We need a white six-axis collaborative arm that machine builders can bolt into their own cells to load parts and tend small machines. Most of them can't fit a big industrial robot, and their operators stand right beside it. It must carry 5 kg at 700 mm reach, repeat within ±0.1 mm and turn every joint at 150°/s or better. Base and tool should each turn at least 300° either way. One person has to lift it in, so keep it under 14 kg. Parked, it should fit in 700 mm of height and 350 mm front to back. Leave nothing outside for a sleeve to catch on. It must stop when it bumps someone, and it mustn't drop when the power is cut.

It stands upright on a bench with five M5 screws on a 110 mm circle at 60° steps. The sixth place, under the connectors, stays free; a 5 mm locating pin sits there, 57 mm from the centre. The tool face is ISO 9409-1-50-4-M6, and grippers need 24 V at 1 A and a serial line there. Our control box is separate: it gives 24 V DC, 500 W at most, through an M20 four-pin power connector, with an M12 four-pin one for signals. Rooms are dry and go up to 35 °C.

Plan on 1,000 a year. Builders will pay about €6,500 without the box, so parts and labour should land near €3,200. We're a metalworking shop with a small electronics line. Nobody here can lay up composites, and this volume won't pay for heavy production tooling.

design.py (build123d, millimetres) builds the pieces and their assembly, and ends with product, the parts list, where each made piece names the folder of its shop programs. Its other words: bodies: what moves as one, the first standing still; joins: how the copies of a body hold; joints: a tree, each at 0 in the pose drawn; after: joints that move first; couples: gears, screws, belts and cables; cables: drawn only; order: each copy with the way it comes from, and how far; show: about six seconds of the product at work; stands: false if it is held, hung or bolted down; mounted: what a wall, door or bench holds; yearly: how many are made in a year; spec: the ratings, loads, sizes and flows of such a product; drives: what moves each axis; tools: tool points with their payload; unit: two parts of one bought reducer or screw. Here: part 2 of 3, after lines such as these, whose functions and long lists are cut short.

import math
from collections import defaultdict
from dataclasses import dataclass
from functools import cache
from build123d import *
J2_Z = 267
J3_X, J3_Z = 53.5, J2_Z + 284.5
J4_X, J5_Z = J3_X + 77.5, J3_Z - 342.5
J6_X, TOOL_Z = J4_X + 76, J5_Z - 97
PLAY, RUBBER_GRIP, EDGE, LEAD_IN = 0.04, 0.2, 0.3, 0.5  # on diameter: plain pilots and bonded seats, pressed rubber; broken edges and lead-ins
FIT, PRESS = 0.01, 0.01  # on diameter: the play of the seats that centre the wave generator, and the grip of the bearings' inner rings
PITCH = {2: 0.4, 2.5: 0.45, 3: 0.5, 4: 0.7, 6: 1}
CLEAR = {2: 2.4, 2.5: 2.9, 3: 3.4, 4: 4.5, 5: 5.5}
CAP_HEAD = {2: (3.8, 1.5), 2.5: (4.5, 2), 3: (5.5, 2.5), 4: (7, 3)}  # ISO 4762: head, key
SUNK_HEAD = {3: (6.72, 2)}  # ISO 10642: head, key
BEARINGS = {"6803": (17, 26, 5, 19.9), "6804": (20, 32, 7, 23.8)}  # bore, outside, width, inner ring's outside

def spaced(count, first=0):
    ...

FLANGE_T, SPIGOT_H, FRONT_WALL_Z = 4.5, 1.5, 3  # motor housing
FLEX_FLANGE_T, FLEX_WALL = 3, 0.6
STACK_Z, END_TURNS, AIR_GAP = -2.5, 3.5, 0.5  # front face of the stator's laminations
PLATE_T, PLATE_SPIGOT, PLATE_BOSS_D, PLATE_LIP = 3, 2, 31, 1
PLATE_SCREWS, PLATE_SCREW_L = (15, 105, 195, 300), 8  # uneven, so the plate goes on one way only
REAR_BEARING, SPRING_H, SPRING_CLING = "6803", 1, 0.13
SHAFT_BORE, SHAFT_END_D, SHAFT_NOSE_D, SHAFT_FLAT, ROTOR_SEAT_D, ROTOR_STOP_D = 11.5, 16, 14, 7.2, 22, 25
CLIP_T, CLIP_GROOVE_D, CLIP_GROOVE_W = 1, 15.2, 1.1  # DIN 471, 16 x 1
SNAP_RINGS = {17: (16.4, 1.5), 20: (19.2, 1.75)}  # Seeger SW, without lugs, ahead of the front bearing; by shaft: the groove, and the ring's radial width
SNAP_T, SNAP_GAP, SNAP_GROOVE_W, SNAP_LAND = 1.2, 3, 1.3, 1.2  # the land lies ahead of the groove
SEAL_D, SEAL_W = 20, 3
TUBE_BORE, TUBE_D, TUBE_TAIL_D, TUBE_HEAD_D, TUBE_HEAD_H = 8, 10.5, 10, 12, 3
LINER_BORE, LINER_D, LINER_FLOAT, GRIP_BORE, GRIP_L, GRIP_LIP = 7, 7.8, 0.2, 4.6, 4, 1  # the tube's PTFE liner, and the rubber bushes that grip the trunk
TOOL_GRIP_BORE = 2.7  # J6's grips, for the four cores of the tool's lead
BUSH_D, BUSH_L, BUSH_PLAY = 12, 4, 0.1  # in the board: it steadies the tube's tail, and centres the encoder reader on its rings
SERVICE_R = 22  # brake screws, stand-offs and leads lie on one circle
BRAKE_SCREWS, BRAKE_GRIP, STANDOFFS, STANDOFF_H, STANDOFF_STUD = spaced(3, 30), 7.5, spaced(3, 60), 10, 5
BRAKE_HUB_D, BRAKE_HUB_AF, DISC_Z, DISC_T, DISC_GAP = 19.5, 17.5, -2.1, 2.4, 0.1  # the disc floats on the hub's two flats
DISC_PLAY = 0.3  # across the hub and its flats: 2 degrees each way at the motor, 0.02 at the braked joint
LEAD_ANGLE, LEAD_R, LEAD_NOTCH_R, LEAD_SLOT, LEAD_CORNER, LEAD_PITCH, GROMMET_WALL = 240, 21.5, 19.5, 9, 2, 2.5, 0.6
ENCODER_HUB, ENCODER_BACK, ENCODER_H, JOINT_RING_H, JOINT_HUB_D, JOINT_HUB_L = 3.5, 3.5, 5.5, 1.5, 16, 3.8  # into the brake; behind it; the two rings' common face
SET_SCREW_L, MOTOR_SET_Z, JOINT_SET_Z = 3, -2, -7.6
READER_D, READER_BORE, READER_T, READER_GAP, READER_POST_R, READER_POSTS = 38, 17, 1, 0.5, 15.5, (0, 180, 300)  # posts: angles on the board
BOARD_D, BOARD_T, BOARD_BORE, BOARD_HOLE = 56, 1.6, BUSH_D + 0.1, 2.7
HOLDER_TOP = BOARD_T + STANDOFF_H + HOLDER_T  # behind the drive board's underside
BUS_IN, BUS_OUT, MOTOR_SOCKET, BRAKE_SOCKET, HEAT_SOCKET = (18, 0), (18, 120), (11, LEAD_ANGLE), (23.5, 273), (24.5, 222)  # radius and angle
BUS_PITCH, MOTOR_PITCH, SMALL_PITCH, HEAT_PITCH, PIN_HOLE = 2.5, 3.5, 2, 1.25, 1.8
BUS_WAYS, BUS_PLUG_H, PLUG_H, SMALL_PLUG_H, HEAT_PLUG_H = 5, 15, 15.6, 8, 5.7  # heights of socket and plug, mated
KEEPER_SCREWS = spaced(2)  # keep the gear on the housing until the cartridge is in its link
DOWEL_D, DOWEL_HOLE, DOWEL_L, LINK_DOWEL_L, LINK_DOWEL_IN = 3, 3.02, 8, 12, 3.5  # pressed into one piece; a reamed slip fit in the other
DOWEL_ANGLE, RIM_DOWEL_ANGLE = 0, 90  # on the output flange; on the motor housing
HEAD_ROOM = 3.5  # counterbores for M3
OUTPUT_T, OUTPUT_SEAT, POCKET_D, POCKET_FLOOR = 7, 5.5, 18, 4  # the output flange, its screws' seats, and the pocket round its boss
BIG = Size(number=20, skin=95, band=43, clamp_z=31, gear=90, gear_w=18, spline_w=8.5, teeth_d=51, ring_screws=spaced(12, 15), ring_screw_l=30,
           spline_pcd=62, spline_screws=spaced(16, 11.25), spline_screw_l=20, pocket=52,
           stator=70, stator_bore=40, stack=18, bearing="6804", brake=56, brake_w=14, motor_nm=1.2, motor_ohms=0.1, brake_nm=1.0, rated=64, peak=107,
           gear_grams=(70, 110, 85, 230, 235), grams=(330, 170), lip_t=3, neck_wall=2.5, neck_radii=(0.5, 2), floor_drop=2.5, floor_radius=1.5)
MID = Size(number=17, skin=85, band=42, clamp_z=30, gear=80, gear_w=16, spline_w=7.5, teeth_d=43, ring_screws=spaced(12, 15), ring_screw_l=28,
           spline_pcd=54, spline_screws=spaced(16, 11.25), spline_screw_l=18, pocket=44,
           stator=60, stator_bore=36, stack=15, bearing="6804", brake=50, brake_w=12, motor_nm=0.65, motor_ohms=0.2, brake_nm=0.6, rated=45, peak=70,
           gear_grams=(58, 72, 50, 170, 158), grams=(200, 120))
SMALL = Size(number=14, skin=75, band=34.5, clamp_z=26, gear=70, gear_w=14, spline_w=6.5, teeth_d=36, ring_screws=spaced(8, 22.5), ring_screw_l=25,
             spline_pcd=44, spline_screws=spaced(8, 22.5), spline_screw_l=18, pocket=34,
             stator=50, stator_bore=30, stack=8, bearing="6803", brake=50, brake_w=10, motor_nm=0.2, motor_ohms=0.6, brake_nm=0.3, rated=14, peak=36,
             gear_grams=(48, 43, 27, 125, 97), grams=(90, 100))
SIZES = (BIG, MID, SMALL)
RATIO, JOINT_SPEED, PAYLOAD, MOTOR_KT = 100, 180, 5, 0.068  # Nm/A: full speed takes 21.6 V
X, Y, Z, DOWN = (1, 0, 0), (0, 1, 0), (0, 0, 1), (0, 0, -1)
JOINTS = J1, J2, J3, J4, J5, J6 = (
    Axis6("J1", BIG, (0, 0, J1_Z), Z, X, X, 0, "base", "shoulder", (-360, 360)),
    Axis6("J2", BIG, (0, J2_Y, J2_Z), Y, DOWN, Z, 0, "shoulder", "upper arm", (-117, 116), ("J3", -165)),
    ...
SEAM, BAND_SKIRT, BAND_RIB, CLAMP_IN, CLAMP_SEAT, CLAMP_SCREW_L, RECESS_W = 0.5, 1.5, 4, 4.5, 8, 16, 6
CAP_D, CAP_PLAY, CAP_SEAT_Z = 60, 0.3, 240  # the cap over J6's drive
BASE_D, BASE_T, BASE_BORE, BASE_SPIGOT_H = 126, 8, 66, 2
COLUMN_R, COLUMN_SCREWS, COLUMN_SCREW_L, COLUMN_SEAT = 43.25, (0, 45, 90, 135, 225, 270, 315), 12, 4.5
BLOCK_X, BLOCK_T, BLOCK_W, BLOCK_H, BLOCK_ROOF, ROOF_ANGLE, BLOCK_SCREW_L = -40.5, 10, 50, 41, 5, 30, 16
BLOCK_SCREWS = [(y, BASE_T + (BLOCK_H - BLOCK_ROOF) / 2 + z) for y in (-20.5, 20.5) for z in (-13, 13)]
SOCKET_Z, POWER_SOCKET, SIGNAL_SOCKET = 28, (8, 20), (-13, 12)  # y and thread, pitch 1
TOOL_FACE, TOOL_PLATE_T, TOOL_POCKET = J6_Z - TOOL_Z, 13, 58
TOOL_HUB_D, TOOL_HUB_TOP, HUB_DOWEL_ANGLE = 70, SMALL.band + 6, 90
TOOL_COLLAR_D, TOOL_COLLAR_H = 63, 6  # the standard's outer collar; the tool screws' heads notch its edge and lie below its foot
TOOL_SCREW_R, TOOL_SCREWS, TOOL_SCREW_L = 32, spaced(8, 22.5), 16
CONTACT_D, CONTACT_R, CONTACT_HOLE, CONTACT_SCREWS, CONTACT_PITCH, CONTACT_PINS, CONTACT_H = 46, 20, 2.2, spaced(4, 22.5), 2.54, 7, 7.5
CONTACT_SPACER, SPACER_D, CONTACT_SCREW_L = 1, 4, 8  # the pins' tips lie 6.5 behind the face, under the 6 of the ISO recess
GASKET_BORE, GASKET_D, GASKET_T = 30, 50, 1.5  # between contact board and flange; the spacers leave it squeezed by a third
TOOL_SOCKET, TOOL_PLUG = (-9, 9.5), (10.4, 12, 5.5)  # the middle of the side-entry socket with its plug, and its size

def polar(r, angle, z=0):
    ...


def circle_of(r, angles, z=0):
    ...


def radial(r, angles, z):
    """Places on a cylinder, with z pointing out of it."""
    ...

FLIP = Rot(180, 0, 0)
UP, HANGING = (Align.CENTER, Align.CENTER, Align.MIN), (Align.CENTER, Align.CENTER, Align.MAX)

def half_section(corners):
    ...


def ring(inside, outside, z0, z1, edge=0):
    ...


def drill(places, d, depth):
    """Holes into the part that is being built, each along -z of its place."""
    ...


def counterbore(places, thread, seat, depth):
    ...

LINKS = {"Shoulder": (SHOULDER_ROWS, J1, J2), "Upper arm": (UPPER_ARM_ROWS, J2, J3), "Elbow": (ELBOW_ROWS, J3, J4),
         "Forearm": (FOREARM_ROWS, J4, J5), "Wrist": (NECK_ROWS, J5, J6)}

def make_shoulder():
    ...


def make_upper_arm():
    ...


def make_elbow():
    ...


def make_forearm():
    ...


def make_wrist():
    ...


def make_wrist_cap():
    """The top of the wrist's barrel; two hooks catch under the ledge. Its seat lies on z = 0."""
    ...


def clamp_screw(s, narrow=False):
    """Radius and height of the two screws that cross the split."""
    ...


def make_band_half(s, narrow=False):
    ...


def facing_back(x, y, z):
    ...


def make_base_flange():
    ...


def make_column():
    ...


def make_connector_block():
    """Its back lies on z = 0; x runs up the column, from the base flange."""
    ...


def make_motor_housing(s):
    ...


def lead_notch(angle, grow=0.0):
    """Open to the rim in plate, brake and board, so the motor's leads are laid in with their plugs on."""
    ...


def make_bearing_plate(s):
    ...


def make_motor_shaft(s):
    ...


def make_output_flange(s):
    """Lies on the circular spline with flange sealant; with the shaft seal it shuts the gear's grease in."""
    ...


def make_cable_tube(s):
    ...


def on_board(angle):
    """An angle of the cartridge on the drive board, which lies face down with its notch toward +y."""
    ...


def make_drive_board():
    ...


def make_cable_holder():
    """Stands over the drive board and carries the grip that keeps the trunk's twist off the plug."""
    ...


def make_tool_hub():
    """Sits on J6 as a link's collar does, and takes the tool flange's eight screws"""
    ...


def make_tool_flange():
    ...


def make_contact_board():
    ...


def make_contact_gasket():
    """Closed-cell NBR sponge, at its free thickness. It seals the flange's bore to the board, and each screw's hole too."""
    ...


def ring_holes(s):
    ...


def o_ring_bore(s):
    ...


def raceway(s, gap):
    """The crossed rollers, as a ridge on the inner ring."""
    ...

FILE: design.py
@cache
def make_flexspline(s):
    top, groove = FLANGE_T + FLEX_FLANGE_T, o_ring_bore(s)
    with BuildPart() as spline:
        revolve(half_section([(s.spigot, FLANGE_T, EDGE), (groove - 0.4, FLANGE_T), (groove - 0.4, FLANGE_T + 0.8), (groove + 2.4, FLANGE_T + 0.8), (groove + 2.4, FLANGE_T),
                              (s.gear, FLANGE_T), (s.gear, top), (s.teeth_d, top), (s.teeth_d, s.out - 2), (s.teeth_d - 2 * FLEX_WALL, s.out - 2),
                              (s.teeth_d - 2 * FLEX_WALL, top - FLEX_WALL), (s.spigot, top - FLEX_WALL)]), Axis.Z)
        ring_holes(s)
    return spline.part


@cache
def make_roller_outer_ring(s):
    low, inside = FLANGE_T + FLEX_FLANGE_T, s.spline + 3.1
    with BuildPart() as outer:
        revolve(half_section([(s.gear, low), (inside, low), *raceway(s, 0.1), (inside, s.ring_top), (s.gear, s.ring_top, EDGE)]), Axis.Z)
        ring_holes(s)
    return outer.part


SPLINE_THREAD = 8


@cache
def make_roller_inner_ring(s):
    low, top = FLANGE_T + FLEX_FLANGE_T + 1, s.out - s.spline_w
    with BuildPart() as inner:
        revolve(half_section([(s.teeth_d + 1.5, low), (s.spline + 3, low), *raceway(s, 0), (s.spline + 3, top), (s.teeth_d + 1.5, top)]), Axis.Z)
        drill(circle_of(s.spline_pcd / 2, s.spline_screws, top), 3, SPLINE_THREAD)
    return inner.part


@cache
def make_circular_spline(s):
    low, seat = s.out - s.spline_w, s.out - SPIGOT_H - 0.2
    with BuildPart() as spline:
        revolve(half_section([(s.teeth_d + 0.1, low), (s.spline, low), (s.spline, s.out, EDGE), (s.out_spigot, s.out, EDGE), (s.out_spigot, seat), (s.teeth_d + 0.1, seat)]), Axis.Z)
        drill(circle_of(s.spline_pcd / 2, s.spline_screws, s.out), CLEAR[3], s.spline_w)
    return spline.part


def key_flat(z0, z1):
    """Fills a bore up to the shaft's flat."""
    with Locations((SHAFT_FLAT + 2 * FIT, 0, z0)):
        Box(1, 7.5, z1 - z0, align=(Align.MIN, Align.CENTER, Align.MIN))


@cache
def make_wave_generator(s):
    d, low, top = s.teeth_d - 2 * FLEX_WALL - 0.1, s.ring_top, s.out - 2
    with BuildPart() as cam:
        revolve(half_section([(SHAFT_END_D, s.wave_z), (21, s.wave_z, EDGE), (21, low), (d, low, EDGE), (d, top, EDGE), (d - 2.5, top), (d - 2.5, top - 1), (d - 7, top - 1), (d - 7, top),
                              (25, top), (25, s.clip_z), (SHAFT_END_D, s.clip_z)]), Axis.Z)
        key_flat(s.wave_z + 1.5, s.clip_z)
    return cam.part


# ---------------------------------------------------------------- bought: frameless motor, brake, encoder rings, bearings and seals
@cache
def make_stator(s):
    low, coil = STACK_Z - s.stack, (s.stator - s.stator_bore) / 2 - 3.5
    with BuildPart() as stator:
        revolve(half_section(ring(s.stator_bore, s.stator - PLAY, low, STACK_Z)), Axis.Z)
        with BuildSketch(Plane.XY.offset(low - END_TURNS)):
            with PolarLocations(s.stator_bore / 2 + 1.2 + coil / 2, 12):
                RectangleRounded(coil, s.stator_bore / 4, 2)
        extrude(amount=s.stack + 2 * END_TURNS)
    return stator.part


@cache
def make_rotor(s):
    low, d = STACK_Z - s.stack - 1, s.stator_bore - 2 * AIR_GAP
    with BuildPart() as rotor:
        revolve(half_section(ring(ROTOR_SEAT_D, d, low, STACK_Z + 1)), Axis.Z)
        with BuildSketch(Plane.XY.offset(low)):
            with PolarLocations(d / 2, 10):
                Rectangle(3, 1.5)  # gaps between the magnets
        extrude(amount=s.stack + 2, mode=Mode.SUBTRACT)
    return rotor.part


@cache
def make_brake_body(s):
    z = s.plate_z
    front, back = z + DISC_Z + DISC_GAP, z + DISC_Z - DISC_T - DISC_GAP
    with BuildPart() as brake:
        revolve(half_section([(21, z), (s.brake, z), (s.brake, s.brake_z, EDGE), (21, s.brake_z), (21, back), (37, back), (37, front), (21, front)]), Axis.Z)
        counterbore([p * FLIP for p in circle_of(SERVICE_R, BRAKE_SCREWS, s.brake_z)], 2.5, s.brake_w - BRAKE_GRIP, s.brake_w)
        drill([p * FLIP for p in circle_of(SERVICE_R, STANDOFFS, s.brake_z)], 2.5, STANDOFF_STUD + 1)
        with BuildSketch(Plane.XY.offset(s.brake_z)):
            add(lead_notch(LEAD_ANGLE))
        extrude(amount=s.brake_w, mode=Mode.SUBTRACT)
    return brake.part


@cache
def make_brake_hub(s):
    """Keyed on the shaft's flat, between the rear bearing and the encoder ring."""
    back = s.brake_z + ENCODER_HUB
    with BuildPart() as hub:
        revolve(half_section(ring(SHAFT_END_D, BRAKE_HUB_D, back, s.plate_z + PLATE_LIP + SPRING_H)), Axis.Z)
        key_flat(back, s.plate_z - 0.5)
        with Locations(*(Rot(0, 0, a) * Pos(BRAKE_HUB_AF / 2, 0, s.plate_z) for a in (90, 270))):
            Box(2, BRAKE_HUB_D, s.brake_w, align=(Align.MIN, Align.CENTER, Align.MAX), mode=Mode.SUBTRACT)
    return hub.part


@cache
def make_brake_disc():
    """Slides on the hub's flats. Its origin lies in the brake's mounting face."""
    with BuildPart() as disc:
        with BuildSketch(Plane.XY.offset(DISC_Z)):
            Circle(18)
        extrude(amount=-DISC_T)
        with BuildSketch(Plane.XY.offset(DISC_Z)):
            Circle((BRAKE_HUB_D + DISC_PLAY) / 2)
            Rectangle(2 * BRAKE_HUB_D, BRAKE_HUB_AF + DISC_PLAY, mode=Mode.INTERSECT)
        extrude(amount=-DISC_T, mode=Mode.SUBTRACT)
    return disc.part


# The encoder is inductive: both rings are etched copper targets without magnets, and the reader has a set of coils and a frequency for each.
MOTOR_RING_D, JOINT_RING_D = 36, 24


@cache
def make_motor_encoder_ring():
    """Its origin lies in the brake's back, as the joint ring's does."""
    with BuildPart() as encoder:
        revolve(half_section([(SHAFT_END_D, ENCODER_HUB), (BRAKE_HUB_D, ENCODER_HUB), (BRAKE_HUB_D, -0.5), (MOTOR_RING_D, -0.5), (MOTOR_RING_D, -ENCODER_H), (JOINT_RING_D + 2, -ENCODER_H),
                              (JOINT_RING_D + 2, -ENCODER_BACK), (SHAFT_END_D, -ENCODER_BACK)]), Axis.Z)
        drill(radial(MOTOR_RING_D / 2, [0], MOTOR_SET_Z), 2, MOTOR_RING_D / 2)
    return encoder.part


@cache
def make_joint_encoder_ring():
    front, back = JOINT_RING_H - ENCODER_H, -ENCODER_H - JOINT_HUB_L
    with BuildPart() as encoder:
        revolve(half_section([(TUBE_TAIL_D, front), (JOINT_RING_D, front), (JOINT_RING_D, -ENCODER_H), (JOINT_HUB_D, -ENCODER_H), (JOINT_HUB_D, back, EDGE), (TUBE_TAIL_D, back)]), Axis.Z)
        drill(radial(JOINT_HUB_D / 2, [0], JOINT_SET_Z), 2, JOINT_HUB_D / 2)
    return encoder.part


@cache
def make_encoder_reader():
    """Hangs under the drive board on three pin headers."""
    posts = STANDOFF_H - ENCODER_H - READER_GAP - READER_T
    with BuildPart() as reader:
        revolve(half_section(ring(READER_BORE, READER_D, -posts - READER_T, -posts)), Axis.Z)
        with Locations(*(Rot(0, 0, a) * Pos(READER_POST_R, 0) for a in READER_POSTS)):
            Box(2, 4, posts, align=HANGING)
    return reader.part


@cache
def make_ring(inside, outside, height, edge=0):
    """Bearing rings, bushes, spacers, dowels and wave springs; balls and waves are left out"""
    with BuildPart() as plain:
        revolve(half_section(ring(inside, outside, 0, height, edge)), Axis.Z)
    return plain.part


@cache
def make_circlip():
    with BuildPart() as clip:
        with BuildSketch():
            with Locations((-0.4, 0)):
                Circle(CLIP_GROOVE_D / 2 + 1.8)
            with Locations((9.3, 2.5), (9.3, -2.5)):
                Circle(1.8)
                Circle(0.85, mode=Mode.SUBTRACT)
            Circle(CLIP_GROOVE_D / 2, mode=Mode.SUBTRACT)
            Rectangle(SHAFT_END_D, 1.6, align=(Align.MIN, Align.CENTER), mode=Mode.SUBTRACT)
        extrude(amount=CLIP_T)
    return clip.part


@cache
def make_snap_ring(shaft):
    root, width = SNAP_RINGS[shaft]
    with BuildPart() as snap:
        with BuildSketch():
            Circle(root / 2 + width)
            Circle(root / 2, mode=Mode.SUBTRACT)
            Rectangle(shaft, SNAP_GAP, align=(Align.MIN, Align.CENTER), mode=Mode.SUBTRACT)
        extrude(amount=SNAP_T)
    return snap.part


@cache
def make_tube_liner(s):
    """Floats in the tube between the two grips, and reaches past the tube's tail, where the trunk stands still and the tube turns."""
    with BuildPart() as liner:
        revolve(half_section(ring(LINER_BORE, LINER_D, s.board_z - HOLDER_TOP + GRIP_L + LINER_FLOAT, s.out + OUTPUT_T - GRIP_L - LINER_FLOAT)), Axis.Z)
    return liner.part


@cache
def make_cable_grip(bore):
    """Its collar lies on z = 0; the bore is a little under the bundle that it holds."""
    with BuildPart() as grip:
        revolve(half_section([(bore, -GRIP_L, LEAD_IN), (TUBE_BORE + RUBBER_GRIP, -GRIP_L, LEAD_IN), (TUBE_BORE + RUBBER_GRIP, 0), (TUBE_BORE + 3, 0), (TUBE_BORE + 3, GRIP_LIP, EDGE), (bore, GRIP_LIP, LEAD_IN)]), Axis.Z)
    return grip.part


def make_inner_ring(number):
    bore, _, width, shoulder = BEARINGS[number]
    return make_ring(bore, shoulder, width)


def make_outer_ring(number):
    _, outside, width, shoulder = BEARINGS[number]
    return make_ring(shoulder + 0.4, outside, width, EDGE)


@cache
def make_shaft_seal():
    with BuildPart() as seal:
        revolve(half_section([(SEAL_D + RUBBER_GRIP, 0), (SEAL_D + RUBBER_GRIP, SEAL_W), (15.5, SEAL_W), (SHAFT_NOSE_D - RUBBER_GRIP, 1), (SHAFT_NOSE_D - RUBBER_GRIP, 0.6), (15.5, 0.6), (17, 2), (18.4, 2), (18.4, 0)]), Axis.Z)
    return seal.part


@cache
def make_grommet():
    """A length of edging that lines the plate's notch; its lip lies on z = 0."""
    with BuildPart() as grommet:
        with BuildSketch():
            add(lead_notch(0, GROMMET_WALL))
        extrude(amount=GROMMET_WALL)
        with BuildSketch():
            add(lead_notch(0))
        extrude(amount=-PLATE_T - PLATE_SPIGOT + 0.2)
        with BuildSketch():
            add(lead_notch(0, -GROMMET_WALL))
        extrude(amount=PLATE_T + PLATE_SPIGOT, both=True, mode=Mode.SUBTRACT)
        split(bisect_by=Plane.YZ.offset(LEAD_NOTCH_R + 4), keep=Keep.BOTTOM)
    return grommet.part


@cache
def make_o_ring(s):
    with BuildPart() as seal:
        Torus(o_ring_bore(s) / 2 + 0.5, 0.5)
    return seal.part


# ---------------------------------------------------------------- bought: fasteners and connectors
@cache
def make_cap_screw(d, length):
    head, key = CAP_HEAD[d]
    with BuildPart() as screw:
        revolve(half_section([(0, -length), (d, -length, d / 10), (d, 0), (head, 0), (head, d, d / 10), (0, d)]), Axis.Z)
        with BuildSketch(Plane.XY.offset(d)):
            RegularPolygon(key / 2, 6, major_radius=False)
        extrude(amount=-0.55 * d, mode=Mode.SUBTRACT)
    return screw.part


@cache
def make_sunk_screw(d, length):
    head, key = SUNK_HEAD[d]
    with BuildPart() as screw:
        revolve(half_section([(0, -length), (d, -length, d / 10), (d, (d - head) / 2), (head, 0), (0, 0)]), Axis.Z)
        with BuildSketch():
            RegularPolygon(key / 2, 6, major_radius=False)
        extrude(amount=-0.44 * d, mode=Mode.SUBTRACT)
    return screw.part


@cache
def make_set_screw():
    with BuildPart() as screw:
        revolve(half_section([(0, -SET_SCREW_L), (2, -SET_SCREW_L, 0.25), (2, 0), (0, 0)]), Axis.Z)
        with BuildSketch():
            RegularPolygon(0.45, 6, major_radius=False)
        extrude(amount=-1.2, mode=Mode.SUBTRACT)
    return screw.part


@cache
def make_standoff():
    with BuildPart() as post:
        with BuildSketch():
            RegularPolygon(2, 6, major_radius=False)
        extrude(amount=STANDOFF_H)
        Cylinder(1.25, STANDOFF_STUD, align=HANGING)
        drill([Pos(0, 0, STANDOFF_H)], 2.5, STANDOFF_STUD)
    return post.part


@cache
def make_plugged_socket(ways, pitch, height):
    """A keyed board socket with its plug in it; the wires' holes are on top and the latch is toward +x."""
    with BuildPart() as socket:
        Box(pitch + 1, ways * pitch + 1, height * 0.55, align=UP)
        Box(pitch + 0.4, ways * pitch + 0.4, height, align=UP)
        with Locations((pitch / 2 + 0.5, 0, height * 0.35)):
            Box(1.6, pitch, height * 0.45, align=UP)
        drill([p * Pos(0, 0, height) for p in GridLocations(pitch, pitch, 1, ways).local_locations], pitch * 0.6, height / 4)
    return socket.part


BUS_CAVITIES = [(x * BUS_PITCH / 2, (k - BUS_WAYS // 2) * BUS_PITCH) for x in (1, -1) for k in range(BUS_WAYS)]


@cache
def make_bus_socket():
    """With its plug, whose latch is toward +x."""
    with BuildPart() as socket:
        Box(2 * BUS_PITCH + 1, BUS_WAYS * BUS_PITCH + 1, BUS_PLUG_H * 0.6, align=UP)
        Box(2 * BUS_PITCH + 0.4, BUS_WAYS * BUS_PITCH + 0.4, BUS_PLUG_H, align=UP)
        with Locations((BUS_PITCH + 1.3, 0, BUS_PLUG_H * 0.3)):
            Box(2.6, 4, BUS_PLUG_H * 0.6, align=UP)
        drill([Pos(x, y, BUS_PLUG_H) for x, y in BUS_CAVITIES], 1.6, 4)
    return socket.part


def make_tool_socket():
    """With its plug; it hangs under z = 0, and the wires come from +x."""
    length, _, height = TOOL_PLUG
    with BuildPart() as socket:
        Box(*TOOL_PLUG, align=HANGING)
        drill([Pos(length / 2, k * SMALL_PITCH, -height / 2) * Rot(0, 90, 0) for k in (-1.5, -0.5, 0.5, 1.5)], 1.4, 2)
    return socket.part


@cache
def make_contact_pins():
    with BuildPart() as pins:
        Box(2 * CONTACT_PITCH, CONTACT_PINS * CONTACT_PITCH, 3, align=UP)
        with GridLocations(CONTACT_PITCH, CONTACT_PITCH, 2, CONTACT_PINS):
            Cylinder(0.9, 5.5, align=UP)
            Cylinder(0.55, CONTACT_H, align=UP)
    return pins.part


def make_panel_socket(thread, height):
    """Its shoulder lies on z = 0; the coupling thread shows as rings."""
    ridges = [(thread + 1 - k % 2, height - 0.75 * k) for k in range(6, -1, -1)]
    with BuildPart() as socket:
        revolve(half_section([(0, -BLOCK_T - 2), (thread - 3, -BLOCK_T - 2), (thread - 3, -BLOCK_T + 1), (thread, -BLOCK_T + 1), (thread, 0), (thread + 3, 0), (thread + 3, 1.5),
                              (thread, 1.5), (thread, height - 5), *ridges, (thread - 2.5, height), (thread - 2.5, 2), (0, 2)]), Axis.Z)
        with Locations(*circle_of(thread / 5, spaced(4, 45), 2)):
            Cylinder(thread / 16, height - 4, align=UP)
    return socket.part


# ---------------------------------------------------------------- where each copy stands, what holds it, and the order of assembly
places, bodies, joins = defaultdict(list), defaultdict(list), []
POWER_SOCKET_H, SIGNAL_SOCKET_H = 9, 7
CONTACT_AT = J6.output * Pos(0, 0, TOOL_FACE - TOOL_PLATE_T - CONTACT_SPACER - BOARD_T)


def put(piece, at, body):
    places[piece].append(at)
    bodies[body].append(f"{piece}-{len(places[piece])}")
    return bodies[body][-1]


def point(at, p=(0, 0, 0)):
    return [round(v, 3) for v in (at * Pos(*p)).position]


def direction(at, way=Z):
    return [round(v, 5) for v in (at * Pos(*way)).position - at.position]


def step(copies, way, travel):
    return {"put": [copies] if isinstance(copies, str) else list(copies), "from": list(way), "travel": travel}


def group(name, first, *steps):
    return {"group": name, "steps": [{"put": [first]}, *steps]}


def screws(kind, seats, body, travel):
    """One step for screws that all go in the same way."""
    return step([put(kind, at, body) for at in seats], direction(seats[0]), travel)


def board_place(j):
    return j.fixed * Pos(0, 0, j.size.board_z) * FLIP * Rot(0, 0, -on_board(0))


def socket_place(j, where):
    return board_place(j) * Rot(0, 0, on_board(where[1])) * Pos(where[0], 0, BOARD_T)


def bearing(number, at, j):
    return [put(f"Bearing {number} inner ring", at, f"{j.name} rotor"), put(f"Bearing {number} outer ring", at, j.on)]

def cartridge(j):
    """Builds one joint on the bench and screws it into its link. Returns the steps, and the copies that its drive names."""
    s, n, fixed, out, rotor_body = j.size, j.size.number, j.fixed, j.output, f"{j.name} rotor"
    front, back = direction(fixed), direction(fixed, DOWN)
    housing, stator, plate, brake, flex, outer, o_ring = (put(f"{piece} {n}", at, j.on) for piece, at in (
        ("Motor housing", fixed), ("Stator", fixed), ("Bearing plate", fixed), ("Brake body", fixed), ("Flexspline", fixed), ("Roller bearing outer ring", fixed),
        ("O-ring", fixed * Pos(0, 0, FLANGE_T + 0.4))))
    shaft, rotor, wave = (put(f"{piece} {n}", fixed, rotor_body) for piece in ("Motor shaft", "Rotor", "Wave generator"))
    inner, spline, flange, tube = (put(f"{piece} {n}", out, j.moves) for piece in ("Roller bearing inner ring", "Circular spline", "Output flange", "Cable tube"))
    front_bearing = bearing(s.bearing, fixed * Pos(0, 0, FRONT_WALL_Z), j)
    rear_bearing = bearing(REAR_BEARING, fixed * Pos(0, 0, s.plate_z + PLATE_LIP + SPRING_H), j)
    spring = put("Wave spring", fixed * Pos(0, 0, s.plate_z + PLATE_LIP), j.on)
    grommet = put("Grommet", fixed * Rot(0, 0, LEAD_ANGLE) * Pos(0, 0, s.plate_z + PLATE_T + PLATE_SPIGOT), j.on)
    disc, disc_hub = put(f"Brake disc {n}", fixed * Pos(0, 0, s.plate_z), rotor_body), put(f"Brake hub {n}", fixed, rotor_body)
    clip = put("Circlip", fixed * Pos(0, 0, s.clip_z), rotor_body)
    snap_ring = put(f"Snap ring {s.journal}", fixed * Pos(0, 0, s.snap_z), rotor_body)
    motor_ring = put("Motor encoder ring", fixed * Pos(0, 0, s.brake_z), rotor_body)
    joint_ring = put("Joint encoder ring", out * Pos(0, 0, s.brake_z), j.moves)
    seal, liner = put("Shaft seal", out * Pos(0, 0, s.out - SPIGOT_H), j.moves), put(f"Tube liner {n}", out, j.moves)
    dowel = put("Link dowel", out * Pos(*polar(s.spline_pcd / 2, DOWEL_ANGLE, s.out + OUTPUT_T - LINK_DOWEL_IN)), j.moves)
    rim_dowel = put("Dowel", fixed * Pos(*polar(s.ring_r, RIM_DOWEL_ANGLE, FLANGE_T - DOWEL_L - 0.3)), j.on)
    board, bush, reader = (put(piece, board_place(j), j.on) for piece in ("Drive board", "Bush", "Encoder reader"))
    sockets = [put(piece, socket_place(j, where), j.on) for piece, where in (
        ("Bus socket", BUS_IN), ("Bus socket", BUS_OUT), ("Motor socket", MOTOR_SOCKET), ("Brake socket", BRAKE_SOCKET), ("Thermistor socket", HEAT_SOCKET))]
    holder = put("Cable holder", board_place(j) * Pos(0, 0, BOARD_T + STANDOFF_H), j.on)
    grip = "Tool lead grip" if j is J6 else "Cable grip"
    grips = put(grip, board_place(j) * Pos(0, 0, HOLDER_TOP), j.on), put(grip, out * Pos(0, 0, s.out + OUTPUT_T), j.moves)
    # What is bonded stays together for good. Two set screws and a circlip free the encoder rings, the brake, the output flange with its seal and tube, and the gear.
    # The front bearing, held between the shaft's shoulder and a snap ring, takes the wave generator's thrust both ways; the rear one's outer ring slides, and the wave spring preloads both.
    joins.extend([[rotor, shaft, "glue"], [stator, housing, "glue"], [front_bearing[1], housing, "glue"], [tube, flange, "glue"], [bush, board, "glue"], [grommet, plate, "glue"],
                  [front_bearing[0], shaft, "press"], [rear_bearing[0], shaft, "press"], [dowel, flange, "press"], [rim_dowel, housing, "press"], [seal, flange, "press"],
                  [grips[0], holder, "press"], [grips[1], tube, "press"], [clip, shaft, "snap"], [snap_ring, shaft, "snap"], *([part, board, "solder"] for part in (*sockets, reader)),
                  [spring, plate, "press"]])  # it only clings in the bore by its own spring
    from_behind = lambda r, angles, z: [fixed * p * FLIP for p in circle_of(r, angles, z)]
    set_screw = lambda at, r, z, body: screws("Set screw", [at * p for p in radial(r + SET_SCREW_L, [0], s.brake_z + z)], body, 30)
    steps = [
        group(f"{j.name} shaft", shaft, step(rotor, back, 45), step(rear_bearing, back, 30), step(front_bearing, front, 40), step(snap_ring, front, 30)),
        group(f"{j.name} output", flange, step(seal, back, 10), step(dowel, front, 15), step(tube, front, 105), step(grips[1], front, 10)),
        group(f"{j.name} plate", plate, step([spring, grommet], front, 15)),
        group(f"{j.name} drive", board, step([*sockets, bush], back, 10), step(reader, front, 10)),
        group(f"{j.name} holder", holder, step(grips[0], back, 10)),
        group(f"{j.name} cartridge", housing, step(rim_dowel, front, 15), step(stator, back, 40), step(f"@{j.name} shaft", back, 70), step(f"@{j.name} plate", back, 35),
              screws(f"Screw M2x{PLATE_SCREW_L}", from_behind(s.wall_r, PLATE_SCREWS, s.plate_z), j.on, 25),
              step([brake, disc, disc_hub], back, 25), screws("Screw M2.5x12", from_behind(SERVICE_R, BRAKE_SCREWS, s.plate_z - BRAKE_GRIP), j.on, 25),
              step(motor_ring, back, 15), set_screw(fixed, SHAFT_FLAT, MOTOR_SET_Z, rotor_body),
              step(o_ring, front, 35), step([flex, outer, inner, spline, wave], front, 40), step(clip, front, 15),
              screws(f"Screw M3x{s.gear_w + 4}", [fixed * p for p in circle_of(s.ring_r, KEEPER_SCREWS, s.ring_top)], j.on, 40),
              step(f"@{j.name} output", front, 105),
              screws(f"Screw M3x{s.spline_screw_l}", [out * p for p in circle_of(s.spline_pcd / 2, s.spline_screws, s.out + OUTPUT_SEAT)], j.moves, 35),
              step(joint_ring, back, 15), set_screw(out, (TUBE_TAIL_D - PLAY) / 2, JOINT_SET_Z, j.moves),
              screws("Stand-off", from_behind(SERVICE_R, STANDOFFS, s.brake_z), j.on, 20), step(f"@{j.name} drive", back, 20),
              screws("Stand-off", from_behind(SERVICE_R, STANDOFFS, s.board_z - BOARD_T), j.on, 25), step(liner, back, 110), step(f"@{j.name} holder", back, 15),
              screws("Screw M2.5x6", from_behind(SERVICE_R, STANDOFFS, s.board_z - HOLDER_TOP), j.on, 25)),
        step(f"@{j.name} cartridge", front, 110),
        screws(f"Screw M3x{s.ring_screw_l}", [fixed * p for p in circle_of(s.ring_r, s.ring_screws, s.ring_top)], j.on, 45)]
    return steps, {"by": [stator, rotor], "between": [wave, spline], "flange": flange}


def hub_steps(hub):
    """The tool hub takes its dowel on the bench, where an anvil backs it, so the press loads neither gear nor bearing."""
    dowel = put("Dowel", J6.output * Pos(*polar(TOOL_SCREW_R, HUB_DOWEL_ANGLE, TOOL_HUB_TOP - DOWEL_L / 2)), "tool")
    joins.append([dowel, hub, "press"])
    return [group("hub", hub, step(dowel, DOWN, 10)), step("@hub", DOWN, 30)]


def next_link(j, link, flange):
    """Puts a link on the joint's output flange, and draws the band shut over both lips."""
    s, narrow = j.size, j is J5
    turns = [j.output * Rot(0, 0, j.band_turn + a) for a in (0, 180)]
    halves = [put("Seam ring half" if narrow else f"Band half {s.number}", at, j.moves) for at in turns]
    joins.extend([half, lip, "clamp"] for half in halves for lip in (link, flange))
    r, z = clamp_screw(s, narrow)
    return [*(hub_steps(link) if j is J6 else [step(link, j.way, 200)]), *(step(half, direction(at, Y), s.skin / 2 + 2) for half, at in zip(halves, turns)),
            *(screws(f"Screw M3x{CLAMP_SCREW_L}", [at * Pos(r, CLAMP_SEAT, z) * Rot(-90, 0, 0)], j.moves, 35) for at in turns)]


def base_steps():
    column, flange, back = put("Column", Location(), "base"), put("Base flange", Location(), "base"), (-1, 0, 0)
    block = put("Connector block", facing_back(BLOCK_X, 0, BASE_T), "base")
    sockets = [put(piece, facing_back(BLOCK_X - BLOCK_T, y, SOCKET_Z), "base") for piece, (y, _) in (("Power socket", POWER_SOCKET), ("Signal socket", SIGNAL_SOCKET))]
    return [group("base", flange, step(column, Z, 20),
                  screws(f"Screw M4x{COLUMN_SCREW_L}", [p * FLIP for p in circle_of(COLUMN_R, COLUMN_SCREWS, COLUMN_SEAT)], "base", 25), step(block, back, 30),
                  screws(f"Sunk screw M3x{BLOCK_SCREW_L}", [facing_back(BLOCK_X - BLOCK_T, y, z) for y, z in BLOCK_SCREWS], "base", 35), step(sockets, back, 35)),
            {"put": ["@base"]}]


def tool_steps():
    flange, board = put("Tool flange", J6.output, "tool"), put("Contact board", CONTACT_AT, "tool")
    pins, socket = put("Contact pins", CONTACT_AT * Pos(0, 0, BOARD_T), "tool"), put("Tool socket", CONTACT_AT * Pos(*TOOL_SOCKET), "tool")
    spacers = [put("Spacer", CONTACT_AT * p, "tool") for p in circle_of(CONTACT_R, CONTACT_SCREWS, BOARD_T)]
    gasket = put("Contact gasket", CONTACT_AT * Pos(0, 0, BOARD_T + (CONTACT_SPACER - GASKET_T) / 2), "tool")
    cap = put("Wrist cap", Pos(J6_X, 0, CAP_SEAT_Z), J6.on)
    joins.extend([*([part, board, "solder"] for part in (pins, socket, *spacers)), [cap, "Wrist-1", "snap"]])
    return [group("contacts", board, step([pins, *spacers], DOWN, 10), step(socket, Z, 10), step(gasket, DOWN, 15)),
            group("tool", flange, step("@contacts", Z, 30), screws(f"Screw M2x{CONTACT_SCREW_L}", [CONTACT_AT * p * FLIP for p in circle_of(CONTACT_R, CONTACT_SCREWS)], "tool", 25)),
            step("@tool", DOWN, 30),
            screws(f"Screw M3x{TOOL_SCREW_L}", [J6.output * p for p in circle_of(TOOL_SCREW_R, TOOL_SCREWS, TOOL_FACE - TOOL_COLLAR_H - HEAD_ROOM)], "tool", 30), step(cap, Z, 15)]


# Each cartridge leaves the bench with its own length of trunk: the crimped contacts go singly through grips and tube, and then click into their two plugs.
# The free plug is drawn through the next link and mated before that link's cartridge goes in; cables have no steps of their own
order, parts_of = base_steps(), {}
for joint, link_name in zip(JOINTS, [*LINKS, "Tool hub"]):
    cartridge_steps, parts_of[joint.name] = cartridge(joint)
    order += cartridge_steps + next_link(joint, put(link_name, joint.output if joint is J6 else Location(), joint.moves), parts_of[joint.name]["flange"])
order += tool_steps()

# ---------------------------------------------------------------- wiring
# The power socket's pins are +24 V, 0 V, STOP and earth, which is bonded to its shell. The control box holds the fuses and takes the braking energy.
# +24 V rail: 8 A as a rule, 20.8 A at most, on three 0.5 mm2 FEP cores and three 8 A contacts a pole, in and out of each drive. It feeds the bridges and each board's 3.3 V (0.6 A).
# STOP rail: 24 V, 2 A, fused at 3 A. It alone feeds the brake coils and each board's 12 V for the gates (0.1 A), and no turning motor can feed it.
#   The stop button has the box slow the arm, and within 300 ms opens both rails. Without STOP the bridges are off and all brakes close, whatever the controllers do;
#   a motor then gives 21.6 V at most, so it can't pump the +24 V rail up.
# Signal socket: the RS-485 pair, which runs with the trunk to every drive and ends on the contact board.
# Tool rail: 24 V, 1.5 A, from a 2 A fuse on J6's drive. The contact board switches it, and gives the tool an RS-485 port of its own, two outputs, two inputs and two analogue inputs.
# Each motor: three leads to the motor socket of its own board (six 60 V MOSFETs of 4.2 mOhm, three shunts with an amplifier each), and two from its thermistor.
#   Rated and peak current: 13.3 and 22 A on J1 and J2, 9.4 and 14.6 A on J3 and J4, 2.9 and 7.5 A on J5 and J6. J2's winding loses 18 W at rated torque, and 9 W holding it.
# Each brake: two leads to the brake socket (MOSFET and diode); 0.3 A to release it, then half of that, 1.8 W.
# Encoders: the reader under each board gives the motor's and the joint's angle by SPI and needs no cable; the count of whole turns is stored when the brake closes.
# The links give off the heat, 25 K at the shoulder under rated load; there is no fan, and the arm pauses on its brakes when a winding or board gets hot.
CORE_D, SIGNAL_D, BUNDLE_R, TRUNK_BEND, LEAD_D, LEAD_BEND = 1.3, 1.1, 1.7, 4, 1.7, 5.1
# The trunk's cores: diameter, colour, place in the bundle, cavity of the bus plugs
RED, BLACK = "red plastic", "black plastic"
TRUNK = [*((CORE_D, RED, polar(BUNDLE_R, a)[:2], k) for a, k in ((-45, 0), (0, 1), (45, 2))), *((CORE_D, BLACK, polar(BUNDLE_R, a)[:2], k) for a, k in ((225, 5), (180, 6), (135, 7))),
         (CORE_D, "orange plastic", (0, 0), 3), (SIGNAL_D, "green plastic", polar(BUNDLE_R, 270)[:2], 8), (SIGNAL_D, "white plastic", polar(BUNDLE_R, 90)[:2], 9)]
# The tool's lead, bunched, is 2.95 across
TOOL_LEAD = [(CORE_D, RED, (0.5, CORE_D / 2), 4), (CORE_D, BLACK, (0.5, -CORE_D / 2), 7), (SIGNAL_D, "green plastic", (-0.7, -SIGNAL_D / 2), 8), (SIGNAL_D, "white plastic", (-0.7, SIGNAL_D / 2), 9)]
# Slack: with the joint at 0, every core is about TWIST_SLACK longer between the two grips than they are apart. The cores are single and unsheathed; that much is fed in after the first grip holds, and lies in a loose coil in the liner.
# A full turn of the joint takes up 0.65 of it, and 1.8 if a core strays out to the liner's wall, so none is stretched or dragged through a grip.
TWIST_SLACK, SLACK_TURNS = 2.5, 4


def cable(d, finish, corners, bend):
    """Straight runs between corners (body, point), rounded by the bend radius."""
    points, through = [Vector(p) for _, p in corners], []
    ways = [(b - a).normalized() for a, b in zip(points, points[1:])]
    for k, (body, _) in enumerate(corners):
        before, after = ways[max(k - 1, 0)], ways[min(k, len(ways) - 1)]
        cut = bend * math.tan(math.radians(before.get_angle(after)) / 2)
        for p, way in ((points[k] - before * cut, before), (points[k] + after * cut, after)):
            if not through or (p - Vector(through[-1][1])).length > 0.3:
                through.append([body, [round(v, 2) for v in p], [round(v, 3) for v in way]])
    return {"d": d, "finish": finish, "through": through}


def at_bus_plug(j, where, cavity, lift=0.0):
    """A cavity of the plug, and the corner behind it."""
    return [(j.on, point(socket_place(j, where), (*BUS_CAVITIES[cavity], BUS_PLUG_H + z))) for z in (0, TRUNK_BEND + 0.3 + lift)]


def slack_coil(j, frame, spot):
    """One core from grip to grip, with a corner at each quarter turn of its coil."""
    s, count = j.size, 4 * SLACK_TURNS
    start, end = s.board_z - HOLDER_TOP + GRIP_L, s.out + OUTPUT_T - GRIP_L
    rise = (end - start) / count
    sway = math.sqrt(((rise + TWIST_SLACK / (count - 2)) ** 2 - rise ** 2) / 2)
    return [(j.on if 2 * k < count else j.moves, point(frame * Pos(*spot), polar(sway if 0 < k < count else 0, 90 * k, start + k * rise))) for k in range(count + 1)]


def out_of_joint(j, spot, cavity, corners):
    """One core, from the outgoing plug through both grips and along the corners of the bundle; its slack between the grips takes the twist."""
    s, frame, lift = j.size, j.fixed * Rot(0, 0, BUS_OUT[1]), (BUNDLE_R - spot[0]) * 0.8
    back = s.board_z - BOARD_T - BUS_PLUG_H - TRUNK_BEND - 0.3 - lift
    run = [*at_bus_plug(j, BUS_OUT, cavity, lift), (j.on, point(frame, (*spot, back))), *slack_coil(j, frame, spot)]
    points, offset = [Vector(j.rim), *map(Vector, corners)], Vector(point(frame, (*spot, 0))) - Vector(j.rim)
    for a, b, c in zip(points, points[1:], points[2:]):
        before, after = (b - a).normalized(), (c - b).normalized()
        mitre = (before + after).normalized()
        run.append((j.moves, b + offset - before * (offset.dot(mitre) / before.dot(mitre))))
        offset -= mitre * 2 * offset.dot(mitre)
    return run


# Through each link the bundle makes a loop, whose slack lets the link be lifted off or the next cartridge be drawn out
TRUNK_LOOPS = [
    [(0, 0, 170), (0, 30, 170), (0, 30, 187), (0, -34, 187)],
    [(0, 103, J2_Z), (0, 103, 385), (0, -22, 362), (0, -15, 480), (12, -44, 525)],
    [(J3_X, 85, J3_Z), (150, 85, 446.2), (140, 52, 446), (J4_X, 52, 496)],
    [(J4_X, 0, 371), (J4_X, 24, 371), (J4_X, 24, 356), (J4_X, -36, 356), (J4_X, -66, 304), (J4_X, -76, 262)],
    [(J4_X, 31, J5_Z), (108, 31, J5_Z), (108, 45.5, J5_Z), (160, 45.5, J5_Z), (178, 33, 219), (184, 18, 231)]]
TOOL_LOOP = [point(CONTACT_AT, (x, y, -TOOL_PLUG[2] / 2 - 1)) for x, y in ((0, 0), (17, 0), (17, TOOL_SOCKET[1]), (0, TOOL_SOCKET[1]))]
BASE_ENDS = [*((POWER_SOCKET[0] + y, SOCKET_Z + z) for y in (3, -3) for z in (-1.4, 0, 1.4)), (POWER_SOCKET[0], SOCKET_Z - 4), *((SIGNAL_SOCKET[0] + y, SOCKET_Z) for y in (1.5, -1.5))]


def wiring():
    cables = []
    for (d, finish, spot, cavity), (y, z) in zip(TRUNK, BASE_ENDS):
        top, (_, behind) = at_bus_plug(J1, BUS_IN, cavity)
        cables.append(cable(d, finish, [("base", (BLOCK_X + 2, y, z)), ("base", (-20, y, z)), ("base", (*behind[:2], z)), top], TRUNK_BEND))
        for j, to, loop in zip(JOINTS, JOINTS[1:], TRUNK_LOOPS):
            run = out_of_joint(j, spot, cavity, [*loop, point(socket_place(to, BUS_IN), (0, 0, BUS_PLUG_H + TRUNK_BEND + 1))])
            cables.append(cable(d, finish, run + at_bus_plug(to, BUS_IN, cavity, 1)[::-1], TRUNK_BEND))
    for k, (d, finish, spot, cavity) in enumerate(TOOL_LEAD):
        mouth = [("tool", point(CONTACT_AT * Pos(*TOOL_SOCKET), (TOOL_PLUG[0] / 2 + x, (1.5 - k) * SMALL_PITCH, -TOOL_PLUG[2] / 2))) for x in (6, 0)]
        cables.append(cable(d, finish, out_of_joint(J6, spot, cavity, TOOL_LOOP) + mouth, TRUNK_BEND))
    for j in JOINTS:
        s, slot, top = j.size, j.fixed * Rot(0, 0, LEAD_ANGLE), j.size.board_z - BOARD_T
        winding = STACK_Z - s.stack - END_TURNS
        for side, finish in ((-1, "blue plastic"), (0, "yellow plastic"), (1, "white plastic")):
            near, far, turn = side * LEAD_PITCH, side * MOTOR_PITCH, top - PLUG_H - LEAD_BEND - 0.5
            corners = [(LEAD_R, near, winding), (LEAD_R, near, turn), (MOTOR_SOCKET[0], far, turn), (MOTOR_SOCKET[0], far, top - PLUG_H)]
            cables.append(cable(LEAD_D, finish, [(j.on, point(slot, corner)) for corner in corners], LEAD_BEND))
        for d, finish, (r, y, z), socket, pitch, height in ((1, BLACK, (24, 2.6, s.brake_z), BRAKE_SOCKET, SMALL_PITCH, SMALL_PLUG_H), (0.8, "grey plastic", (23.2, -0.6, winding), HEAT_SOCKET, HEAT_PITCH, HEAT_PLUG_H)):
            for side in (-1, 1):
                rise = height + 3 * d + 0.5 + (side * y < 0) * (d + 0.2)  # the far core arches over the near one
                start = [(j.on, point(slot, (r, y + side * (d + 0.1) / 2, level))) for level in (z, top - rise)]
                cables.append(cable(d, finish, start + [(j.on, point(socket_place(j, socket), (0, -side * pitch / 2, level))) for level in (rise, height)], 3.05 * d))
    return cables


# ---------------------------------------------------------------- the list of pieces
BAR, STRONG_BAR, SHEET, CASTING = "aluminium 6061-T6", "aluminium 7075-T6", "aluminium 5052-H32", "aluminium A356"  # the castings are heat treated to T6
SATIN, WHITE = "satin anodised aluminium", "white paint"


def made(name, material, finish):
    return name, {"folder": name.lower().replace(" ", "_"), "material": material, "finish": finish}


def bought(name, what, finish=None, material=None, grams=None, threads=None):
    return name, {key: value for key, value in dict(bought=what, finish=finish, material=material, grams=grams, threads=threads).items() if value}


def thread(male, d, start, end, pitch=None):
    return {"male": male, "d": d, "pitch": pitch or PITCH[d], "from": [round(v, 3) for v in start], "to": [round(v, 3) for v in end]}


def tapped(d, r, angles, z0, z1):
    return [thread(False, d, polar(r, a, z0), polar(r, a, z1)) for a in angles]


def cartridge_pieces(s):
    n, gear_g, (motor_g, brake_g), top = s.number, s.gear_grams, s.grams, s.out - s.spline_w
    gear = f"strain wave reducer, hat type, size {n}, {RATIO}:1, with crossed roller bearing"
    motor = f"frameless brushless motor {s.stator} x {s.stack}, 24 V, {s.motor_nm} Nm, 3100 rpm, {MOTOR_KT} Nm/A, {s.motor_ohms} ohm, with thermistor"
    brake = f"spring-applied brake {s.brake} x {s.brake_w}, 24 V, 80 ohm, {s.brake_nm} Nm"
    share = lambda whole, part: round(whole * part)
    return [made(f"Motor housing {n}", BAR, "aluminium"), made(f"Bearing plate {n}", BAR, "aluminium"), made(f"Motor shaft {n}", STRONG_BAR, "dark grey anodised aluminium"),
            made(f"Output flange {n}", BAR, "aluminium"), made(f"Cable tube {n}", BAR, "aluminium"), made(f"Band half {n}", BAR, SATIN),
            bought(f"Flexspline {n}", gear, "steel", "steel", gear_g[0]), bought(f"Circular spline {n}", gear, "blackened steel", "steel", gear_g[1]),
            bought(f"Wave generator {n}", gear, "steel", "steel", gear_g[2]), bought(f"Roller bearing outer ring {n}", gear, "steel", "steel", gear_g[3]),
            bought(f"Roller bearing inner ring {n}", gear, "steel", "steel", gear_g[4], tapped(3, s.spline_pcd / 2, s.spline_screws, top, top - SPLINE_THREAD)),
            bought(f"Stator {n}", motor, "copper", "steel", share(motor_g, 0.75)), bought(f"Rotor {n}", motor, "dark grey steel", "steel", share(motor_g, 0.25)),
            bought(f"Brake body {n}", brake, "blackened steel", "steel", brake_g - 15, tapped(2.5, SERVICE_R, STANDOFFS, s.brake_z, s.brake_z + STANDOFF_STUD + 1)),
            bought(f"Brake disc {n}", brake, "steel", "steel", 8), bought(f"Brake hub {n}", brake, "steel", "steel", 7),
            bought(f"Tube liner {n}", f"PTFE sleeving {LINER_D} x {LINER_BORE}", "white plastic", "PTFE", 2), bought(f"O-ring {n}", f"ORING {o_ring_bore(s)}x1", "black rubber", "rubber NBR")]


pieces = dict([
    *(made(name, CASTING, WHITE) for name in LINKS), made("Base flange", BAR, SATIN), made("Column", BAR, WHITE), made("Connector block", BAR, WHITE),
    made("Seam ring half", BAR, "dark grey paint"), made("Tool hub", BAR, "aluminium"), made("Tool flange", BAR, SATIN),
    made("Drive board", "FR4", "green plastic"), made("Contact board", "FR4", "green plastic"), made("Cable holder", SHEET, "aluminium"), made("Wrist cap", "ABS", "white plastic"),
    made("Contact gasket", "foam", "black rubber"),
    *(piece for s in SIZES for piece in cartridge_pieces(s)),
    *(bought(f"Bearing {number} {which} ring", f"BEARING {number}") for number in BEARINGS for which in ("inner", "outer")),  # the sealed kind (2RS)
    bought("Wave spring", "wave spring for a 26 bore, overlap type that clings in it, free height 2, 20 N at 1", "blackened steel", "spring steel", 0.4),
    bought("Grommet", "rubber edge grommet, open, for a notch 9 wide", "black rubber", "rubber NBR", 0.1),
    bought("Shaft seal", f"radial shaft seal {SHAFT_NOSE_D} x {SEAL_D} x {SEAL_W} NBR", "black rubber", "rubber NBR", 1),
    *(bought(name, f"rubber strain relief grommet for a hole of {TUBE_BORE}, bore {bore}", "black rubber", "rubber NBR", 0.3) for name, bore in (("Cable grip", GRIP_BORE), ("Tool lead grip", TOOL_GRIP_BORE))),
    bought("Motor encoder ring", f"inductive encoder rotor {MOTOR_RING_D} x {SHAFT_END_D} on its hub", "copper", "aluminium", 11,
           [thread(False, 2, (SHAFT_END_D / 2, 0, MOTOR_SET_Z), (MOTOR_RING_D / 2, 0, MOTOR_SET_Z))]),
    bought("Joint encoder ring", f"inductive encoder rotor {JOINT_RING_D} x {TUBE_TAIL_D} on its hub", "copper", "aluminium", 2.6,
           [thread(False, 2, (TUBE_TAIL_D / 2, 0, JOINT_SET_Z), (JOINT_HUB_D / 2, 0, JOINT_SET_Z))]),
    bought("Encoder reader", f"dual inductive absolute encoder reader {READER_D} x {READER_BORE}, 17 and 19 bits, SPI, 3.3 V 60 mA", "green plastic", "FR4", 2.5),
    ("Circlip", {**bought("Circlip", f"retaining ring DIN 471 {SHAFT_END_D} x {CLIP_T}", "blackened steel", "spring steel", 0.7)[1], "flexible": True}),
    *((f"Snap ring {d}", {**bought("Snap ring", f"snap ring for shafts, Seeger SW {d}, {SNAP_T} thick", "blackened steel", "spring steel", grams)[1], "flexible": True})
      for d, grams in zip(SNAP_RINGS, (0.8, 1))),
    bought("Set screw", f"ISO4026 M2x{SET_SCREW_L}", "blackened steel"),
    bought("Spacer", f"round solder-on spacer {SPACER_D} x {CONTACT_SPACER} for M2", "brass", "brass", 0.07),
    bought("Bush", f"plain bush {TUBE_TAIL_D} x {BUSH_D} x {BUSH_L}, bronze lined with PTFE", "bronze", "phosphor bronze", 1),
    bought("Dowel", f"ISO2338 {DOWEL_D}x{DOWEL_L}"), bought("Link dowel", f"ISO2338 {DOWEL_D}x{LINK_DOWEL_L}"),
    bought("Stand-off", f"hexagon spacer M2.5 x {STANDOFF_H}, male and female", "brass", "brass", 1.1,
           [thread(True, 2.5, (0, 0, 0), (0, 0, -STANDOFF_STUD)), thread(False, 2.5, (0, 0, STANDOFF_H), (0, 0, STANDOFF_H - STANDOFF_STUD))]),
    bought("Bus socket", "Nano-Fit connector 2 x 5, keyed socket and latching plug, crimped contacts, 8 A a pin", "black plastic", "PA6", 2.5),
    bought("Motor socket", "MR30 connector, 3 poles, keyed socket and plug, 15 A, 30 A peak", "yellow plastic", "PA6", 2),
    bought("Brake socket", "JST PH connector 1 x 2, keyed socket and plug, 2 A", "white plastic", "PA6", 0.3),
    bought("Thermistor socket", "PicoBlade connector 1 x 2, keyed socket and plug, 1 A", "white plastic", "PA6", 0.1),
    bought("Tool socket", "JST PH connector 1 x 4, side entry, keyed socket and plug, 2 A", "white plastic", "PA6", 0.5),
    bought("Contact pins", f"spring contact connector 2 x {CONTACT_PINS}, pitch {CONTACT_PITCH}, 2 A a pin", "gold", "brass", 2),
    bought("Power socket", "circular power connector M20, 4 pins, 24 V 25 A", "chrome", "brass", 32, [thread(True, POWER_SOCKET[1], (0, 0, 0), (0, 0, 1 - BLOCK_T), 1)]),
    bought("Signal socket", "circular signal connector M12, 4 pins", "chrome", "brass", 11, [thread(True, SIGNAL_SOCKET[1], (0, 0, 0), (0, 0, 1 - BLOCK_T), 1)]),
    *(bought(name, f"{'ISO10642' if name.startswith('Sunk') else 'ISO4762'} {name.split()[-1]}", "blackened steel") for name in list(places) if "crew M" in name)])  # all go in with thread locker


def copies(name, piece):
    return [at * piece for at in places[name]]


if __name__ == "__main__":
    assembly = Compound(children=[
        *copies("Base flange", make_base_flange()),  # Base flange
        *copies("Column", make_column()),  # Column
        *copies("Connector block", make_connector_block()),  # Connector block
        *copies("Shoulder", make_shoulder()),  # Shoulder
        *copies("Upper arm", make_upper_arm()),  # Upper arm
        *copies("Elbow", make_elbow()),  # Elbow
        *copies("Forearm", make_forearm()),  # Forearm
        *copies("Wrist", make_wrist()),  # Wrist
        *copies("Wrist cap", make_wrist_cap()),  # Wrist cap
        *copies("Tool hub", make_tool_hub()),  # Tool hub
        *copies("Tool flange", make_tool_flange()),  # Tool flange
        *copies("Drive board", make_drive_board()),  # Drive board
        *copies("Contact board", make_contact_board()),  # Contact board
        *copies("Contact gasket", make_contact_gasket()),  # Contact gasket
        *copies("Cable holder", make_cable_holder()),  # Cable holder
        *copies("Seam ring half", make_band_half(SMALL, True)),  # Seam ring half
        *copies("Band half 20", make_band_half(BIG)),  # Band half 20
        *copies("Band half 17", make_band_half(MID)),  # Band half 17
        *copies("Band half 14", make_band_half(SMALL)),  # Band half 14
        *copies("Motor housing 20", make_motor_housing(BIG)),  # Motor housing 20
        *copies("Motor housing 17", make_motor_housing(MID)),  # Motor housing 17
        *copies("Motor housing 14", make_motor_housing(SMALL)),  # Motor housing 14
        *copies("Bearing plate 20", make_bearing_plate(BIG)),  # Bearing plate 20
        *copies("Bearing plate 17", make_bearing_plate(MID)),  # Bearing plate 17
        *copies("Bearing plate 14", make_bearing_plate(SMALL)),  # Bearing plate 14
        *copies("Motor shaft 20", make_motor_shaft(BIG)),  # Motor shaft 20
        *copies("Motor shaft 17", make_motor_shaft(MID)),  # Motor shaft 17
        *copies("Motor shaft 14", make_motor_shaft(SMALL)),  # Motor shaft 14
        *copies("Output flange 20", make_output_flange(BIG)),  # Output flange 20
        *copies("Output flange 17", make_output_flange(MID)),  # Output flange 17
        *copies("Output flange 14", make_output_flange(SMALL)),  # Output flange 14
        *copies("Cable tube 20", make_cable_tube(BIG)),  # Cable tube 20
        *copies("Cable tube 17", make_cable_tube(MID)),  # Cable tube 17
        *copies("Cable tube 14", make_cable_tube(SMALL)),  # Cable tube 14
        *copies("Flexspline 20", make_flexspline(BIG)),  # Flexspline 20
        *copies("Flexspline 17", make_flexspline(MID)),  # Flexspline 17
        *copies("Flexspline 14", make_flexspline(SMALL)),  # Flexspline 14
        *copies("Circular spline 20", make_circular_spline(BIG)),  # Circular spline 20
        *copies("Circular spline 17", make_circular_spline(MID)),  # Circular spline 17
        *copies("Circular spline 14", make_circular_spline(SMALL)),  # Circular spline 14
        *copies("Wave generator 20", make_wave_generator(BIG)),  # Wave generator 20
        *copies("Wave generator 17", make_wave_generator(MID)),  # Wave generator 17
        *copies("Wave generator 14", make_wave_generator(SMALL)),  # Wave generator 14
        *copies("Roller bearing outer ring 20", make_roller_outer_ring(BIG)),  # Roller bearing outer ring 20
        *copies("Roller bearing outer ring 17", make_roller_outer_ring(MID)),  # Roller bearing outer ring 17
        *copies("Roller bearing outer ring 14", make_roller_outer_ring(SMALL)),  # Roller bearing outer ring 14
        *copies("Roller bearing inner ring 20", make_roller_inner_ring(BIG)),  # Roller bearing inner ring 20
        *copies("Roller bearing inner ring 17", make_roller_inner_ring(MID)),  # Roller bearing inner ring 17
        *copies("Roller bearing inner ring 14", make_roller_inner_ring(SMALL)),  # Roller bearing inner ring 14
        *copies("Stator 20", make_stator(BIG)),  # Stator 20
        *copies("Stator 17", make_stator(MID)),  # Stator 17
        *copies("Stator 14", make_stator(SMALL)),  # Stator 14
        *copies("Rotor 20", make_rotor(BIG)),  # Rotor 20
        *copies("Rotor 17", make_rotor(MID)),  # Rotor 17
        *copies("Rotor 14", make_rotor(SMALL)),  # Rotor 14
        *copies("Brake body 20", make_brake_body(BIG)),  # Brake body 20
        *copies("Brake body 17", make_brake_body(MID)),  # Brake body 17
        *copies("Brake body 14", make_brake_body(SMALL)),  # Brake body 14
        *copies("Brake disc 20", make_brake_disc()),  # Brake disc 20
        *copies("Brake disc 17", make_brake_disc()),  # Brake disc 17
        *copies("Brake disc 14", make_brake_disc()),  # Brake disc 14
        *copies("Brake hub 20", make_brake_hub(BIG)),  # Brake hub 20
        *copies("Brake hub 17", make_brake_hub(MID)),  # Brake hub 17
        *copies("Brake hub 14", make_brake_hub(SMALL)),  # Brake hub 14

        *copies("Tube liner 20", make_tube_liner(BIG)),  # Tube liner 20
        *copies("Tube liner 17", make_tube_liner(MID)),  # Tube liner 17
        *copies("Tube liner 14", make_tube_liner(SMALL)),  # Tube liner 14
        *copies("O-ring 20", make_o_ring(BIG)),  # O-ring 20
        *copies("O-ring 17", make_o_ring(MID)),  # O-ring 17
        *copies("O-ring 14", make_o_ring(SMALL)),  # O-ring 14
        *copies("Bearing 6803 inner ring", make_inner_ring("6803")),  # Bearing 6803 inner ring
        *copies("Bearing 6803 outer ring", make_outer_ring("6803")),  # Bearing 6803 outer ring
        *copies("Bearing 6804 inner ring", make_inner_ring("6804")),  # Bearing 6804 inner ring
        *copies("Bearing 6804 outer ring", make_outer_ring("6804")),  # Bearing 6804 outer ring
        *copies("Wave spring", make_ring(21, BEARINGS[REAR_BEARING][1] + SPRING_CLING, SPRING_H)),  # Wave spring
        *copies("Bush", make_ring(TUBE_TAIL_D + BUSH_PLAY, BUSH_D, BUSH_L, EDGE)),  # Bush
        *copies("Grommet", make_grommet()),  # Grommet
        *copies("Shaft seal", make_shaft_seal()),  # Shaft seal
        *copies("Motor encoder ring", make_motor_encoder_ring()),  # Motor encoder ring
        *copies("Joint encoder ring", make_joint_encoder_ring()),  # Joint encoder ring
        *copies("Encoder reader", make_encoder_reader()),  # Encoder reader
        *copies("Cable grip", make_cable_grip(GRIP_BORE)),  # Cable grip
        *copies("Tool lead grip", make_cable_grip(TOOL_GRIP_BORE)),  # Tool lead grip
        *copies("Circlip", make_circlip()),  # Circlip
        *copies("Snap ring 20", make_snap_ring(BIG.journal)),  # Snap ring 20
        *copies("Snap ring 17", make_snap_ring(SMALL.journal)),  # Snap ring 17
        *copies("Set screw", make_set_screw()),  # Set screw
        *copies("Spacer", make_ring(CLEAR[2], SPACER_D, CONTACT_SPACER)),  # Spacer
        *copies("Link dowel", make_ring(0, DOWEL_D, LINK_DOWEL_L, EDGE)),  # Link dowel
        *copies("Dowel", make_ring(0, DOWEL_D, DOWEL_L, EDGE)),  # Dowel
        *copies("Stand-off", make_standoff()),  # Stand-off
        *copies("Bus socket", make_bus_socket()),  # Bus socket
        *copies("Motor socket", make_plugged_socket(3, MOTOR_PITCH, PLUG_H)),  # Motor socket
        *copies("Brake socket", make_plugged_socket(2, SMALL_PITCH, SMALL_PLUG_H)),  # Brake socket
        *copies("Thermistor socket", make_plugged_socket(2, HEAT_PITCH, HEAT_PLUG_H)),  # Thermistor socket
        *copies("Tool socket", make_tool_socket()),  # Tool socket
        *copies("Contact pins", make_contact_pins()),  # Contact pins
        *copies("Power socket", make_panel_socket(POWER_SOCKET[1], POWER_SOCKET_H)),  # Power socket
        *copies("Signal socket", make_panel_socket(SIGNAL_SOCKET[1], SIGNAL_SOCKET_H)),  # Signal socket
        *copies("Screw M2x8", make_cap_screw(2, 8)),  # Screw M2x8
        *copies("Screw M2.5x6", make_cap_screw(2.5, 6)),  # Screw M2.5x6
        *copies("Screw M2.5x12", make_cap_screw(2.5, 12)),  # Screw M2.5x12
        *copies("Screw M3x16", make_cap_screw(3, 16)),  # Screw M3x16
        *copies("Screw M3x18", make_cap_screw(3, 18)),  # Screw M3x18
        *copies("Screw M3x20", make_cap_screw(3, 20)),  # Screw M3x20
        *copies("Screw M3x22", make_cap_screw(3, 22)),  # Screw M3x22
        *copies("Screw M3x25", make_cap_screw(3, 25)),  # Screw M3x25
        *copies("Screw M3x28", make_cap_screw(3, 28)),  # Screw M3x28
        *copies("Screw M3x30", make_cap_screw(3, 30)),  # Screw M3x30
        *copies("Screw M4x12", make_cap_screw(4, 12)),  # Screw M4x12
        *copies("Sunk screw M3x16", make_sunk_screw(3, 16)),  # Sunk screw M3x16
    ])
